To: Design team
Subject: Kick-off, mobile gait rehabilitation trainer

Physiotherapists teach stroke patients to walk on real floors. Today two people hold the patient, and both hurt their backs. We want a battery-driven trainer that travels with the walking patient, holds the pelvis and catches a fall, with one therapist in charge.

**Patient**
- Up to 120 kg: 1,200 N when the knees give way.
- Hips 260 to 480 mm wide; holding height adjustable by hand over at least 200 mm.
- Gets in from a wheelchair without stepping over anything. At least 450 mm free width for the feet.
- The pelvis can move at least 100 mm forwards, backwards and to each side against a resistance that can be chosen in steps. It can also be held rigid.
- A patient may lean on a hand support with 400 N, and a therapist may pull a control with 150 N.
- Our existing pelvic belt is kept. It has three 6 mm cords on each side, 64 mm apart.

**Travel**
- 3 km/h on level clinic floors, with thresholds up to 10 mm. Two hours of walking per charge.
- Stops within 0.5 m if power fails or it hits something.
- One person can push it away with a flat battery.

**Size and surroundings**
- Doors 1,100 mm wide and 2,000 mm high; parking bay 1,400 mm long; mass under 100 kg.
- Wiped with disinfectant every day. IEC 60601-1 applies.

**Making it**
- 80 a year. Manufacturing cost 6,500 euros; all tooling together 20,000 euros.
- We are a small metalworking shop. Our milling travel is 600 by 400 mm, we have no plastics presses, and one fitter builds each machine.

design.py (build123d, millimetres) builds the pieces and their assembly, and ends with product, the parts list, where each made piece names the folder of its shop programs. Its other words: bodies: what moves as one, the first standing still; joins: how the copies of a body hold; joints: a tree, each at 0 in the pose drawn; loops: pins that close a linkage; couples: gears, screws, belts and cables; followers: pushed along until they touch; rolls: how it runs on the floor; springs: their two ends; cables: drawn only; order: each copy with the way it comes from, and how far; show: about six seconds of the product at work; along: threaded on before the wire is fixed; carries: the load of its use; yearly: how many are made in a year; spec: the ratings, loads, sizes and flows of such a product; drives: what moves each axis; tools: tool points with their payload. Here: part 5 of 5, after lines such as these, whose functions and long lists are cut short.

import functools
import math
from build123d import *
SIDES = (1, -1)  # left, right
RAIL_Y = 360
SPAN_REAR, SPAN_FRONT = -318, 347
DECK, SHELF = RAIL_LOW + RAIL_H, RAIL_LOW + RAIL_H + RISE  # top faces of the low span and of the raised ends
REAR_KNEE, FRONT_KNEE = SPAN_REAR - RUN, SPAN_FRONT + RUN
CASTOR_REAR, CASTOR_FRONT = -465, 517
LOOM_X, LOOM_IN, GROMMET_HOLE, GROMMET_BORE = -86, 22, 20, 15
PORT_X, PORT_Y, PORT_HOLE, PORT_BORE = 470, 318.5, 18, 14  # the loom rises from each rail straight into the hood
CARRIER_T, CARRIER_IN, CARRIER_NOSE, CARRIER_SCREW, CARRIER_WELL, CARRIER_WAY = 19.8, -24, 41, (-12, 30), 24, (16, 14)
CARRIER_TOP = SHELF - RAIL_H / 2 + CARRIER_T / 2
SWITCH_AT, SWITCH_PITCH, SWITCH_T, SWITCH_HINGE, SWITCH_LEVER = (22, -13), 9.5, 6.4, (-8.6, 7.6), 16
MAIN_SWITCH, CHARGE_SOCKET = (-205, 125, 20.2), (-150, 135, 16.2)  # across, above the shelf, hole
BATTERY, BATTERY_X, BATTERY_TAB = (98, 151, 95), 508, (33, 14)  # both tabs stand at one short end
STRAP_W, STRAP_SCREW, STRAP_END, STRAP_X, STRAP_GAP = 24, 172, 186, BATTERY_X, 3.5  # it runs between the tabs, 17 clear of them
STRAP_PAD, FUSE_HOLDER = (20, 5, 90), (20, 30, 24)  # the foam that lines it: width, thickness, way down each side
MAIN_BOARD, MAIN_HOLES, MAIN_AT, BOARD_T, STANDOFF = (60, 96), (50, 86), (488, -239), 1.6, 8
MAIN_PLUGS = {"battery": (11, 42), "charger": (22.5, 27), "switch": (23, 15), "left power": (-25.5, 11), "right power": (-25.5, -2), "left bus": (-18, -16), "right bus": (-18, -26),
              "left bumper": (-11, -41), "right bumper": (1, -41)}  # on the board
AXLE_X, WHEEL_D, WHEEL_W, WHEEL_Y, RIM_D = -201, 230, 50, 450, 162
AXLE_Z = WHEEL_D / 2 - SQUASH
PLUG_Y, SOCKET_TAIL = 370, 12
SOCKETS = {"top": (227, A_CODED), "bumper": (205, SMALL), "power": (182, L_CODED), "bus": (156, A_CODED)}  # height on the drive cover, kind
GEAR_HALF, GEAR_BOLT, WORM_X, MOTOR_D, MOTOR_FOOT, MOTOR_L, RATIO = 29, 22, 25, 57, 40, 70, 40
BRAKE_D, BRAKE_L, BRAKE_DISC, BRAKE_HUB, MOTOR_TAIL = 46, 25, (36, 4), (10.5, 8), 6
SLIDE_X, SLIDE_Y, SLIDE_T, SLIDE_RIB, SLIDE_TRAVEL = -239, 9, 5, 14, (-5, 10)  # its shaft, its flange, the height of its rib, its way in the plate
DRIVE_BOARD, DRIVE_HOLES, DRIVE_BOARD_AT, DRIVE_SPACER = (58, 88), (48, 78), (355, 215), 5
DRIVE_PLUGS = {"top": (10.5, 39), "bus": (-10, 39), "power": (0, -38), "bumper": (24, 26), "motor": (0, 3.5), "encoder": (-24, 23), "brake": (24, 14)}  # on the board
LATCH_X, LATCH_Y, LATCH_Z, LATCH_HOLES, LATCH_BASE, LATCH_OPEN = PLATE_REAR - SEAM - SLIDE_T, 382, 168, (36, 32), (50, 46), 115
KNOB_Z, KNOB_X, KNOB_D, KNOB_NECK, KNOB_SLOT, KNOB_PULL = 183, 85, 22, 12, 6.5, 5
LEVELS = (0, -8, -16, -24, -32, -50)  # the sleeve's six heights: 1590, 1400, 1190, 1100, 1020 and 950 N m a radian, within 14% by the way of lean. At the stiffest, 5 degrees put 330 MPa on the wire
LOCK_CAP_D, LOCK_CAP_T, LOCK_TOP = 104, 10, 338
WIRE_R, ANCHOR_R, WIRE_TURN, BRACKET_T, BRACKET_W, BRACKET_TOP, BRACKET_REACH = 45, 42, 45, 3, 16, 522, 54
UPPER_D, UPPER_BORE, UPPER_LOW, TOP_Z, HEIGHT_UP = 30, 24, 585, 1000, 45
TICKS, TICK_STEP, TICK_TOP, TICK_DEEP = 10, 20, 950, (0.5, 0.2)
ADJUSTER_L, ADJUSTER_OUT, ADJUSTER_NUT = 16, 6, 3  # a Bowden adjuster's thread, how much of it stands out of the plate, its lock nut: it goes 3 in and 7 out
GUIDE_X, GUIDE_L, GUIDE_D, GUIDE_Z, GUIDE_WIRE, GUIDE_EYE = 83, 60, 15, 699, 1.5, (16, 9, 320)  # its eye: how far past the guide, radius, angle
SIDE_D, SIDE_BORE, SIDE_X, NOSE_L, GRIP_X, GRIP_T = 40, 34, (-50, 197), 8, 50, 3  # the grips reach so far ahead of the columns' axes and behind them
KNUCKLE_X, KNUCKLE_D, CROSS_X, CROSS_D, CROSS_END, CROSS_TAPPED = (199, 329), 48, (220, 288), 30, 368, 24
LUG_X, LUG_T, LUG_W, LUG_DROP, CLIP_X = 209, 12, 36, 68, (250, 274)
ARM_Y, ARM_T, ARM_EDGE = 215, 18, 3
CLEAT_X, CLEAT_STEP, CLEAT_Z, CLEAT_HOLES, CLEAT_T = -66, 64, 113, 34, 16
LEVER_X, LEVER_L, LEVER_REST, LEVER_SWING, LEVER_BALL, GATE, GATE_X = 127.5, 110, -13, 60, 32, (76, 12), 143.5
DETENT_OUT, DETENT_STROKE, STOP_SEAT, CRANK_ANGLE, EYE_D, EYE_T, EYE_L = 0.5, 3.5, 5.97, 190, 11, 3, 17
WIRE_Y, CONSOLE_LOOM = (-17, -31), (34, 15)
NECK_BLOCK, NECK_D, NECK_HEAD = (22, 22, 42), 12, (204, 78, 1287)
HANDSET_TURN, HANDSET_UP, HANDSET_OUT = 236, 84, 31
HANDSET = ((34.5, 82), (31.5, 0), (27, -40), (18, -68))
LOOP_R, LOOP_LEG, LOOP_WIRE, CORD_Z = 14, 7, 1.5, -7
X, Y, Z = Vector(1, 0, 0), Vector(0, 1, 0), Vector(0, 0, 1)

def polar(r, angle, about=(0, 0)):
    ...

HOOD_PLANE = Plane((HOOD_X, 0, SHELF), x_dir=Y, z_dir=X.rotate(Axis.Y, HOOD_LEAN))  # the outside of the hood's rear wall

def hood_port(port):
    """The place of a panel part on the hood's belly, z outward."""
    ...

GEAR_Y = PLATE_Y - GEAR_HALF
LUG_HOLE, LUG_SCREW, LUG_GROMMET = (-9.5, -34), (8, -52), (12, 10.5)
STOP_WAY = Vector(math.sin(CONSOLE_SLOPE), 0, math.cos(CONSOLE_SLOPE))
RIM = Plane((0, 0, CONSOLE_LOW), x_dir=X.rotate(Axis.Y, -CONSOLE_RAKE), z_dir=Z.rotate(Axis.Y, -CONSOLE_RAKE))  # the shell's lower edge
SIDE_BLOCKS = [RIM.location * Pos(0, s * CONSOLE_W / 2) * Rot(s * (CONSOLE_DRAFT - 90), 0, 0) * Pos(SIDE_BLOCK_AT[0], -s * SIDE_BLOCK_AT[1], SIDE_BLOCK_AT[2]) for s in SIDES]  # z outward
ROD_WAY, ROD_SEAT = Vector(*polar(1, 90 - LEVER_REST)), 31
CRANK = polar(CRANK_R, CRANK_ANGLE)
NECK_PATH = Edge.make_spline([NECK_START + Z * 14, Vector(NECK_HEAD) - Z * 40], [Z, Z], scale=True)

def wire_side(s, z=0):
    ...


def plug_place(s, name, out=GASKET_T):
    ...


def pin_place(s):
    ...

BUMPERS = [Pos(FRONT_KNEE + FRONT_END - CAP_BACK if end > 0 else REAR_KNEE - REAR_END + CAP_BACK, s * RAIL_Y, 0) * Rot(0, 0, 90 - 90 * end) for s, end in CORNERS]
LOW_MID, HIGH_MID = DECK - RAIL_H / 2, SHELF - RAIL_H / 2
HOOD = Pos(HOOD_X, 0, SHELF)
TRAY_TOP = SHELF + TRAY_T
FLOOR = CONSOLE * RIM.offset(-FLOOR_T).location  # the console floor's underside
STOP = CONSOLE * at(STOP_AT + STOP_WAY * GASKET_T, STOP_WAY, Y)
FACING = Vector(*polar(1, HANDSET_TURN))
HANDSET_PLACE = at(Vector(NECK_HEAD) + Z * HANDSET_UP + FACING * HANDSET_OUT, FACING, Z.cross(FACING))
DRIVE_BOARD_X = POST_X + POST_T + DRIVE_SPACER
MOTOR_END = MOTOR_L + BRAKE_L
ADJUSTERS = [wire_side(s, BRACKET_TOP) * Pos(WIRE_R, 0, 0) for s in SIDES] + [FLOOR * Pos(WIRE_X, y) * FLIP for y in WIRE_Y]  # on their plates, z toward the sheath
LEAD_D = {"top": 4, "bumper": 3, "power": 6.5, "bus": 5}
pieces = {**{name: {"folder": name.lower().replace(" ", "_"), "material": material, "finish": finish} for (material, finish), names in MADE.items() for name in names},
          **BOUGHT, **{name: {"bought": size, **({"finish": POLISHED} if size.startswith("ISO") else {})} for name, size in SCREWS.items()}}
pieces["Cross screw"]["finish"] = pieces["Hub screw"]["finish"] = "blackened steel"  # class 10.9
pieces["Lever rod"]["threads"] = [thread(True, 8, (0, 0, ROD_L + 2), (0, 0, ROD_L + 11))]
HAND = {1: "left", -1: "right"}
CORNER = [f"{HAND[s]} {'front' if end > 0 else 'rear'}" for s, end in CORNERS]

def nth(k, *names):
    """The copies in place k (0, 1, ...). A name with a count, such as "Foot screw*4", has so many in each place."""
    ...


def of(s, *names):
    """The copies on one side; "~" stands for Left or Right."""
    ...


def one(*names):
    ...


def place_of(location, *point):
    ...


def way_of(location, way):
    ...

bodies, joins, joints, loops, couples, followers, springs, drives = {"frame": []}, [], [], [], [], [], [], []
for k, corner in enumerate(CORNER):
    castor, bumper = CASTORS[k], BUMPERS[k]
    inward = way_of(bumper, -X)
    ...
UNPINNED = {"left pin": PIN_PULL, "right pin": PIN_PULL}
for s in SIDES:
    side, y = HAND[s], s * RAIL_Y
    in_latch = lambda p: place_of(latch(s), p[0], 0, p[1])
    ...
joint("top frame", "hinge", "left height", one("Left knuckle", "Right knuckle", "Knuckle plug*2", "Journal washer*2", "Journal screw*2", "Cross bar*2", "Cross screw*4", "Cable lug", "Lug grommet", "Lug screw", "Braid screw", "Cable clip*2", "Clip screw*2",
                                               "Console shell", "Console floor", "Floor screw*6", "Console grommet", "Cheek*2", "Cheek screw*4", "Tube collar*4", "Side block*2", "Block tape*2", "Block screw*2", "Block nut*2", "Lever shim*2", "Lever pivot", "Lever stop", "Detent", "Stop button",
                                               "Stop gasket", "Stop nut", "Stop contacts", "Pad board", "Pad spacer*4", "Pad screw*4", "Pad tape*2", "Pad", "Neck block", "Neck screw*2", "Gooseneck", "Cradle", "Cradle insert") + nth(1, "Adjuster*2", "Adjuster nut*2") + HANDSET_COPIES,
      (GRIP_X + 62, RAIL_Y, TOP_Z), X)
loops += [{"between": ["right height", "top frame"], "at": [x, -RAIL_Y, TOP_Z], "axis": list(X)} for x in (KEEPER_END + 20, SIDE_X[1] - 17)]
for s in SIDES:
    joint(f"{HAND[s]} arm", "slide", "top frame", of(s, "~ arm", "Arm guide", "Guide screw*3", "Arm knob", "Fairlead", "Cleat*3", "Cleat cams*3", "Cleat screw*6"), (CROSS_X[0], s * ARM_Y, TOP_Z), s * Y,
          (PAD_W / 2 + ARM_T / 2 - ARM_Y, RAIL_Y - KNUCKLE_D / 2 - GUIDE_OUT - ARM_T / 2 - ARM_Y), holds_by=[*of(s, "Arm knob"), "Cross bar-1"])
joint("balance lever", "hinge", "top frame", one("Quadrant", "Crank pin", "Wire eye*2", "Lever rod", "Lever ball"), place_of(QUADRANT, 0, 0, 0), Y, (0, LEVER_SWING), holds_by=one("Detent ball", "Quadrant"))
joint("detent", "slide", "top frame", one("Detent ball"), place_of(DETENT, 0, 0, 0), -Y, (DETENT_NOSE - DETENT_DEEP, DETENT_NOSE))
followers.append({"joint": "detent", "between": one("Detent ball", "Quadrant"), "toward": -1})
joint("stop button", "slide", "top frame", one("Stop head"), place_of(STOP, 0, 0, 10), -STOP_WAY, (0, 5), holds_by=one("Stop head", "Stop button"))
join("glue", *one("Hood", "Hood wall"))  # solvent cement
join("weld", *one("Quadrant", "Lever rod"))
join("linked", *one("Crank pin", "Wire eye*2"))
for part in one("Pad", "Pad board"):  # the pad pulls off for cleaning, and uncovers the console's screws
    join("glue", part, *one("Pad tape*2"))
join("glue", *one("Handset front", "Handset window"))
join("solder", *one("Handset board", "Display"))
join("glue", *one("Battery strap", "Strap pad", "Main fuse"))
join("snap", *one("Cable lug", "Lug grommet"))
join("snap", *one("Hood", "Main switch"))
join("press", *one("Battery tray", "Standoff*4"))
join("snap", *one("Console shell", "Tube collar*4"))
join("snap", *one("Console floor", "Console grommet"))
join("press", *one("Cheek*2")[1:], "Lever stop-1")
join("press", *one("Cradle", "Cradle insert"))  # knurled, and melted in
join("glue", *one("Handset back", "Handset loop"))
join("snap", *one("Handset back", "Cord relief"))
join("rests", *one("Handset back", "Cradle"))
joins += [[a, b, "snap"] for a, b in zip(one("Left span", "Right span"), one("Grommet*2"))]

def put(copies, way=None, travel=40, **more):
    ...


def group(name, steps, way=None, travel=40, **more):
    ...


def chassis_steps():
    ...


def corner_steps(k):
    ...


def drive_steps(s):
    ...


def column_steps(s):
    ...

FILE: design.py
def console_steps():
    rod = ROD_WAY.rotate(Axis.X, 90)
    lever = [put(["Cheek-2"]), put(one("Lever stop"), Y), put(["Lever shim-1"], Y), *group("quadrant", [put(one("Quadrant")), put(one("Lever rod"), rod)], Y), put(["Lever shim-2"], Y), put(one("Lever pivot"), Y),
             *group("crank", [put(one("Crank pin")), *[put([eye], -Y) for eye in one("Wire eye*2")]], Y), put(one("Detent", "Detent ball"), -Y)]
    blocks = [put(of(s, name), way_of(place, way), travel) for s, place in zip(SIDES, SIDE_BLOCKS) for name, way, travel in (("Block tape", Z, 10), ("Side block", Z, 10), ("Block screw", Z, 40), ("Block nut", -Z, 10))]
    board = [put(one("Pad board")), put(one("Neck block"), X), put(one("Neck screw*2"), -X)]
    floor = [put(one("Console floor")), put(one("Console grommet"), -RIM.z_dir, 10), put(nth(1, "Adjuster nut*2"), -RIM.z_dir), put(nth(1, "Adjuster*2"), -RIM.z_dir)]
    return [put(one("Console shell")), put(one("Stop gasket"), STOP_WAY, 10), put(one("Stop button", "Stop head"), STOP_WAY), put(one("Stop nut"), -STOP_WAY, 15), put(one("Stop contacts"), -Z, 70),
            *[put(of(s, "Tube collar*2"), s * Y) for s in SIDES], *blocks, *group("lever", lever, -rod, 150), put(["Cheek-1"], -Z, 110), put(one("Pad spacer*4"), -X, 10), *group("pad board", board, -X), put(one("Pad screw*4"), -X),
            put(one("Pad tape*2"), -X), put(one("Pad"), -X), put(one("Lever ball"), rod), *group("floor", floor, -RIM.z_dir), put(one("Floor screw*6"), -RIM.z_dir)]


def top_steps():
    steps = group("console", console_steps())
    steps += [put(one("Cross bar*2"), Y, 460), put(one("Cheek screw*4"), -Z)]
    for s in SIDES:
        out, side = s * Y, HAND[s]
        arm = [put(of(s, "~ arm")), put(of(s, "Arm guide"), out), put(of(s, "Guide screw*3"), out), put(of(s, "Fairlead"), out), put(of(s, "Cleat*3", "Cleat cams*3"), out), put(of(s, "Cleat screw*6"), out)]
        knuckle_steps = [put(of(s, "~ knuckle")), put(of(s, "Knuckle plug"), X, 15), put(of(s, "Pivot bush"), -X, 180), put(of(s, "Keeper"), -X), put(of(s, "Journal washer"), -X), put(of(s, "Journal screw"), -X)]
        collar = [put(of(s, "~ collar")), *group(f"{side} cable guide", [put(of(s, "Guide arm")), put(of(s, "Cable guide"), -Z)], X)]
        bush = [put(of(s, "Guide bush")), *[put([shoe], k * out, 10) for shoe, k in zip(of(s, "Clamp shoe*2"), SIDES)]]
        upper = [put(of(s, "Side tube")), put(of(s, "Column socket"), -Z), put(of(s, "~ upper tube"), -Z), put(of(s, "Side nose"), -X), put(of(s, "Hand grip"), Z),
                 *group(f"{side} collar", collar, -Z, 190), *group(f"{side} bush", bush, -Z, 190), put(of(s, "Slide bush"), -Z)]
        steps += [*group(f"{side} arm unit", arm, out, 160), put(of(s, "Arm knob"), -Z), *group(f"{side} knuckle", knuckle_steps, out), put(of(s, "Cross screw*2"), out), *group(f"{side} upper column", upper, -X, 190), put(of(s, "Keeper screw"), -Z)]
    return steps + [put(one("Cable lug"), -Z), put(one("Lug grommet"), -X, 15), put(one("Lug screw"), -Z), put(one("Braid screw"), -X), put(one("Cable clip*2"), -Z), put(one("Clip screw*2"), -Z)]


def last_steps():
    tray = [put(one("Battery tray")), put(one("Standoff*4"), -Z), put(one("Main board"), Z), put(one("Main board screw*4"), Z)]
    strap = [put(one("Battery strap")), put(one("Strap pad"), -Z, 100), put(one("Main fuse"), Z)]
    charge, switch = hood_port(CHARGE_SOCKET).z_dir, hood_port(MAIN_SWITCH).z_dir
    hood = [put(one("Hood")), put(one("Main switch"), switch), put(one("Charge socket"), charge), put(one("Charge nut"), -charge, 15), put(one("Hood wall"), -X)]
    handset = [put(one("Handset front")), put(one("Handset window"), FACING), put(one("Stop key", "Arrow key*4", "Small key*3"), -FACING), *group("handset board", [put(one("Handset board")), put(one("Display"), FACING)], -FACING),
               *group("handset back", [put(one("Handset back")), put(one("Handset loop"), Z), put(one("Cord relief"), -Z)], -FACING), put(one("Handset screw*4"), -FACING)]
    return [*[put([c], k * X) for s in SIDES for c, k in zip(of(s, "Collar screw*2"), SIDES)], *[put(of(s, "Wing screw"), s * Y) for s in SIDES],
            *[put(of(s, "Height plunger", "Height pin"), way_of(pin_place(s), Z), 20) for s in SIDES], *group("tray", tray, Z), *[put(of(s, "Battery"), Z) for s in SIDES], *group("strap", strap, Z, 110),
            put(one("Strap screw*2"), Z), *group("hood", hood, HOOD_PLANE.y_dir, 140), put(one("Hood knob*2"), -HOOD_PLANE.z_dir), put(one("Gooseneck"), Z),
            *group("cradle", [put(one("Cradle")), put(one("Cradle insert"), -Z)], Z), *group("handset", handset, Z, 110)]


order = [*chassis_steps(), *[step for k in range(4) for step in corner_steps(k)], *[step for s in SIDES for step in column_steps(s) + drive_steps(s)], *group("top", top_steps(), Z, 500), *last_steps()]


# ---------------------------------------------------------------- cables
def lead(d, *runs, finish="black rubber"):
    """Each run is a body and the points that the cable passes on it. A point may bring its direction; the others follow the curve."""
    stops = [(body, Vector(p[:3]), Vector(p[3]) if len(p) > 3 else None) for body, *points in runs for p in map(tuple, points)]
    through = []
    for k, (body, p, way) in enumerate(stops):
        before, after = stops[max(k - 1, 0)][1], stops[min(k + 1, len(stops) - 1)][1]
        way = way or sum((v.normalized() for v in (p - before, after - p) if v.length), Vector())
        through.append([body, [round(v, 1) for v in p], [round(v, 3) for v in way.normalized()]])
    return {"d": d, "finish": finish, "through": through}


def side_loop(s, k):
    """From under the console to the guide at the height collar; k = 1 is the Bowden cable, -1 the lead beside it."""
    y, off = s * RAIL_Y, 2.6 * k
    if s > 0:
        hang = [(236, 60, 932 + off), (192, 135, 946 + off), (186, 220, 950 + off), (180, 318, 964 + off), *[(LUG_X + e * 10, y + LUG_HOLE[0], TOP_Z + LUG_HOLE[1] + off, X) for e in (-1, 1)], (320, y - 4, 955 + off)]
        loop = [(430 + off, y, 905), (476 + off, y, 815), (400, y, 710 - off), (250, y, 700 - off)]
    else:
        hang = [(235, -95, 932 + off), (140, -200, 950 + off), (95, -300, 962 + off), (140, y + 10, 968 + off), *[(x, y - 12.5, TOP_Z - KNUCKLE_D / 2 - 7.5 + off, X) for x in (CLIP_X[0] - 8, CLIP_X[1] + 8)]]
        loop = [(405, y - 6, 946 + off), (456 + off, y, 860), (380, y, 743 - off), (225, y, 712 - off)]
    return ("top frame", *hang, *loop), (f"{HAND[s]} sway", (GUIDE_X + GUIDE_L + 2, y, GUIDE_Z - off, -X), (GUIDE_X - 2, y, GUIDE_Z - off, -X))


def plug_end(s, name, beyond=0, way=1):
    """So far beyond the end of a drive's plug."""
    place = plug_place(s, name)
    return (*place_of(place, 0, 0, SOCKETS[name][1][-1] + beyond), way_of(place, Z * way))


def main_plug(name):
    x, y = (a + b for a, b in zip(MAIN_AT, MAIN_PLUGS[name]))
    return [(x, y, BOARD_TOP + 28, -Z), (x, y, BOARD_TOP, -Z)]


def drive_plug(s, name, across=0):
    x, y, z = DRIVE_BOARD_X + BOARD_T, s * DRIVE_BOARD_AT[0] + DRIVE_PLUGS[name][0] + across, DRIVE_BOARD_AT[1] + DRIVE_PLUGS[name][1]
    return [(x + 12, y, z, -X), (x, y, z, -X)]


def rail_run(s, name):
    """From a front rail end up through its grommet into the hood; the left leads cross behind the batteries."""
    (dx, dy), high = {"power": ((2.8, 0), 4), "bus": ((-3.4, 1.8), 10.5), "bumper": ((-2.4, -3), 15)}[name]
    x, y, plug = PORT_X + dx, PORT_Y + dy, main_plug(f"{HAND[s]} {name}")
    rise = [(x, s * y, SHELF + 1, Z), (x - 3, s * (y - 24), SHELF + 30 + 2 * high)]
    if s > 0:
        rise += [(452, 232, SHELF + 12 + high), *[(450.5, e * 150, SHELF + high, -Y) for e in SIDES], (452, -186, SHELF + 22 + high)]
    return [*rise, (plug[0][0] - 2 * s, plug[0][1] + s * 20, BOARD_TOP + 42 + high), *plug]


def to_switch(k):
    way, (x, y) = Vector(CARRIER_WAY[0] - CARRIER_IN, CARRIER_WAY[1]), SWITCH_AT
    stops = [(Vector(CARRIER_IN, 0, -3) + way * share, way) for share in (-0.1, 0.7)] + [(Vector(x, CARRIER_WAY[1], 2), X), (Vector(x + 8, y + 8, 3), -Y)]
    return [(*place_of(BUMPERS[k], *(p + Z * CARRIER_TOP)), way_of(BUMPERS[k], w)) for p, w in stops]


def coil_points(turns=13):
    """The handset's cord, wound round the gooseneck."""
    count = 4 * turns + 2
    return [tuple(NECK_PATH @ (0.1 + 0.52 * k / count) + Vector(*polar(NECK_D / 2 + 3.5, HANDSET_TURN + 90 * (k - count)))) for k in range(count + 1)]


def slack_coil(a, b, turns=6):
    """Where the handset's cord hangs in coils between two points."""
    along = Plane(a, z_dir=Vector(b) - Vector(a))
    return [tuple(along.from_local_coords((*polar(6.5, 90 * k), math.dist(a, b) * k / 4 / turns))) for k in range(4 * turns + 1)]


# Supply: two 12 V 12 Ah batteries in series give 24 V, with a 20 A fuse in their link (2.5 mm2, XT60). On the main board they feed the power relay, and behind it a 10 A fuse for each drive;
# a 3 A fuse feeds the charge socket and, through the main switch, the 5 V 1 A regulator and the stop loop. The charger's plug earths a third pin, and the controller then keeps the relay open.
# The stop loop (24 V, 0.7 A) runs through a link in the handset's plug, the four bumper switches (COM to NO, held closed by their caps) and the stop button.
# Its end, RUN, feeds the relay's coil, both brakes and both bridges' enable pins: when it opens, or the supply fails, the brakes close and the motors are cut twice over.
# After a bump the controller reads which cap is in. While the key for the way back from it is held, a relay bridges the four bumpers, never the button or the link, and the machine creeps clear;
# a timer of its own opens that relay after 3 s. To push the machine without power, the orange levers lift the wheels.
# RUN also charges the drives' capacitors through 47 ohms. The controller reads the relay's output, closes it only once they are full, and refuses to start on a welded contact.
# Each drive: power lead (2 x 1.5 mm2, XT30 and M12 L-coded; 6 A rated, 12 A for 3 s) and bus lead (8 cores: 5 V, RS-485, three of the stop loop, RUN); its board feeds the motor and the brake (0.3 A), and reads the encoder.
# Each rear bumper switch hangs on its drive's M8 socket, each front one on the main board.
# The left drive's top socket serves the handset (5 V 0.1 A, RS-485), the right one's the stop button. Top and bus sockets have the same pins, so a swap harms nothing; no other plug fits another's socket.
# The handset's stop key, or its silence on the bus, ramps the drives down and closes the brakes.
# The loom is drawn into each rail from the drive's hole, board plugs first, by a wire from the rail's open end, and hooked up through the port; the grommets ride on it.
cables, BOARD_TOP = [], SHELF + STANDOFF + BOARD_T
for s in SIDES:
    side, y, k = HAND[s], s * RAIL_Y, SIDES.index(s)
    unit_body, stop_at, wire_y = f"{side} drive", place_of(ADJUSTERS[k], 0, 0, ADJUSTER_OUT + 6), WIRE_Y[k]
    wire_x, _, seat_z = place_of(ADJUSTERS[2 + k], 0, 0, ADJUSTER_OUT)
    top, guide = side_loop(s, 1)
    sheath = [("top frame", (wire_x, wire_y, seat_z - 6, -Z), (wire_x, wire_y, seat_z - 15, -Z), (wire_x - 22, wire_y + s * 18, seat_z - 34)), top, guide,
              (f"{side} sway", (50, y + s * 18, 662), (*stop_at[:2], BRACKET_TOP + 50, -Z), (*stop_at, -Z))]
    cables.append(lead(5, *sheath))
    cables.append(lead(1.6, ("balance lever", (CROSS_X[0] + LEVER_X + CRANK[0], wire_y, TOP_Z + CRANK[1] - EYE_L, -Z)), *sheath,
                       (f"{side} lock", (*place_of(wire_side(s), ANCHOR_R, 0, LOCK_TOP + 10), -Z)), finish="stainless steel"))
    top, guide = side_loop(s, -1)
    down = [(52, y + 22, 668), (4, y + 36, 552), (-72, y + 18, 480), (-92, y + 8, 390), (-88, y - 18, 285)] if s > 0 else [(54, y - 12, 670), (29, y - 36, 614), (22, y - 48, 537), (39, y - 48, 461), (18, y - 52, 395), (-46, y - 60, 362), (-98, y - 44, 326), (-104, y - 6, 290), (-86, y + 28, 258)]
    if s > 0:
        start = [(*place_of(HANDSET_PLACE, 0, HANDSET[3][1] + 8, CORD_Z), -Z), (*place_of(HANDSET_PLACE, 0, HANDSET[3][1] - 25, CORD_Z), -Z), *reversed(coil_points()), (206, 120, 1050), (200, 118, 1000, -Z), (206, 110, 962), *slack_coil((222, 88, 947), (244, 58, 938)), (262, 46, 928)]
    else:
        *loom, floor_z = place_of(FLOOR, *CONSOLE_LOOM, 0)
        start = [(*place_of(STOP, 0, 19, -40), -X), (350, 15, 980), (300, 15, 977), (loom[0] + 14, loom[1], 977), (*loom, floor_z, -Z), (loom[0], loom[1] - 22, floor_z - 24)]
    cables.append(lead(4, ("top frame", *start), top, guide, (f"{side} sway", *down[:2]), ("frame", *down[2:]), (unit_body, plug_end(s, "top", 1, -1), plug_end(s, "top", -12, -1))))
    for name, (dx, dy), reach, lane in (("bumper", (-2.4, 3.2), 16, 0), ("power", (3, 0), 21, 4.5), ("bus", (-3.4, -2), 17, -2)):
        gx, gy, tip = LOOM_X + dx, RAIL_Y - LOOM_IN + dy, Vector(plug_end(s, name)[:3])
        across = {"bumper": 26, "power": 16, "bus": 24}[name]
        drop = [(tip.X + reach - 3, tip.Y - s * across, tip.Z - reach, -Z), (gx, s * gy, DECK + 26, -Z), (gx, s * gy, DECK + 2, -Z)]
        if name == "bumper":
            ly = y - s * 22
            run = [(gx - 24, ly, LOW_MID - 3, -X), (SPAN_REAR + 15, ly, LOW_MID, -X), (SPAN_REAR - 15, ly, LOW_MID + 15), (REAR_KNEE + 15, ly, HIGH_MID - 15), (REAR_KNEE - 15, ly, HIGH_MID, -X), (CASTOR_REAR, ly, HIGH_MID, -X), *to_switch(2 * k + 1)]
        else:
            middle, ly = s * (RAIL_Y - 12 + lane), s * (PORT_Y + 1 + lane)
            run = [(gx + 24, s * (gy + 6 + lane), LOW_MID - 5), (-30, middle, LOW_MID - 3, X), (90, middle, LOW_MID, X), (220, ly, LOW_MID, X), (SPAN_FRONT - 15, ly, LOW_MID, X), (SPAN_FRONT + 15, ly, LOW_MID + 15),
                   (FRONT_KNEE - 15, ly, HIGH_MID - 17), (FRONT_KNEE + 14, ly, HIGH_MID - 5), *rail_run(s, name)]
        cables.append(lead(LEAD_D[name], (unit_body, plug_end(s, name, -10), plug_end(s, name)), ("frame", *drop, *run)))
    back = [(*p[:3], -Vector(p[3])) for p in reversed(to_switch(2 * k))]
    cables.append(lead(LEAD_D["bumper"], ("frame", *back, (CASTOR_FRONT + 6, y - s * 22, HIGH_MID + 2), (PORT_X + 16, s * (PORT_Y - 5), HIGH_MID - 4, -X), *rail_run(s, "bumper"))))
    motor_x, motor_top = AXLE_X + WORM_X, AXLE_Z + MOTOR_FOOT + MOTOR_END
    for name, (z, kind) in SOCKETS.items():  # from the sockets, round the motor's inner side, to the board
        way_in, end = plug_end(s, name, -kind[-1] - SOCKET_TAIL, -1), drive_plug(s, name)
        r = (BRAKE_D if name == "top" else MOTOR_D) / 2  # the top lead passes over the motor, close round the brake
        around = [(*polar(r + out, -s * angle, (motor_x, s * GEAR_Y)), z - 4 + (end[0][2] - z) * share) for angle, out, share in ((0, 5, 0), (45, 4, 0.1), (90, 5, 0.4), (135, 7, 0.8))]
        cables.append(lead(4 if name == "power" else 3, (unit_body, way_in, *around, *end)))
    cables.append(lead(2.5, (unit_body, (motor_x - BRAKE_D / 2, s * GEAR_Y, motor_top - 10, -X), *drive_plug(s, "brake"))))
    for e, colour in ((-2, "red plastic"), (2, "black rubber")):
        end = drive_plug(s, "motor", e)
        cables.append(lead(2.5, (unit_body, (motor_x - math.sqrt((MOTOR_D / 2) ** 2 - (end[0][1] - s * GEAR_Y) ** 2), end[0][1], end[0][2] - 10, -X), *end), finish=colour))
    cables.append(lead(3, (unit_body, (motor_x - 17, s * GEAR_Y, motor_top + 6.5, -X), *drive_plug(s, "encoder"))))

TAB_Z = TRAY_TOP + BATTERY[2] + 5
for s, colour in zip(SIDES, ("red plastic", "black rubber")):  # the front tabs are linked through the fuse; the rear ones feed the board
    front, rear, y = BATTERY_X + BATTERY_TAB[0], BATTERY_X - BATTERY_TAB[0], s * BATTERY_TAB[1]
    cables.append(lead(3.5, ("frame", (front, y, TAB_Z, Z), (STRAP_X + FUSE_HOLDER[0] / 2, s * 8, TAB_Z + 16, -X)), finish="blue plastic"))
    pin = [(x + s * 3.6, *rest) for x, *rest in main_plug("battery")]
    cables.append(lead(3.5, ("frame", (rear, y, TAB_Z, Z), (rear + 3 + 3 * s, y - 20, TAB_Z + 18 + 3 * s, -Y), (pin[0][0] - 10, -172, TAB_Z + 12), *pin), finish=colour))

for port, depth, plug in ((MAIN_SWITCH, 30, "switch"), (CHARGE_SOCKET, 12, "charger")):
    place = HOOD * hood_port(port).location
    cables.append(lead(4, ("frame", (*place_of(place, 0, 0, -depth), way_of(place, -Z)), (*main_plug(plug)[0][:2], SHELF + port[1] - 30), *main_plug(plug))))

LOWERED = {f"{HAND[s]} height": -5 * TICK_STEP for s in SIDES}
product = {
    "name": "Mobile gait rehabilitation trainer",
    "yearly": 80,
    "pieces": pieces,
    "bodies": bodies, "joins": joins, "joints": joints, "loops": loops, "couples": couples, "followers": followers, "springs": springs, "drives": drives,
    "rolls": {"along": list(X), "wheels": [[f"{HAND[s]} wheel", *of(s, "Tyre")] for s in SIDES] + [[f"{corner} castor", *nth(k, "Castor tyre*2")] for k, corner in enumerate(CORNER)]},
    "tools": [{"on": f"{HAND[s].title()} arm-1", "at": [CLEAT_X, s * ARM_Y, TOP_Z + CLEAT_Z], "payload_kg": 60} for s in SIDES],
    "carries": [{"on": one("Left arm", "Right arm"), "newtons": 1200}],
    "cables": cables,
    "order": order,
    "show": [{"move": {**UNPINNED, "left index": KNOB_PULL, "right index": KNOB_PULL}, "seconds": 0.2},
             {"move": {"left arm": -40, "right arm": -40, **LOWERED, "left stiffness": LEVELS[3], "right stiffness": LEVELS[3]}, "seconds": 1.1},
             {"move": {"left pin": 0, "right pin": 0, "left index": 0, "right index": 0, "balance lever": LEVER_SWING}, "seconds": 0.6},
             {"move": {"roll": 500, "left lean": 4, "left sway": 3, **LOWERED}, "seconds": 1.2},
             {"move": {"roll": 1000, "left lean": 2, "left sway": -3, **LOWERED}, "seconds": 1.2},
             {"move": {"roll": 1300, "left lean": 0, "left sway": 0, **LOWERED}, "seconds": 1},
             {"move": {"balance lever": 0, "left release": LATCH_OPEN, "right release": LATCH_OPEN, "left springing": SLIDE_TRAVEL[1], "right springing": SLIDE_TRAVEL[1]}, "seconds": 0.8}],
    "spec": {"grams": 80000, "volts": 24, "watts": 220,
             "loads": [{"on": "Side tube-1", "newtons": 400, "way": list(-Z), "at": [GRIP_X, RAIL_Y, TOP_Z]}, {"joint": "balance lever", "newtons": 150}]},
}
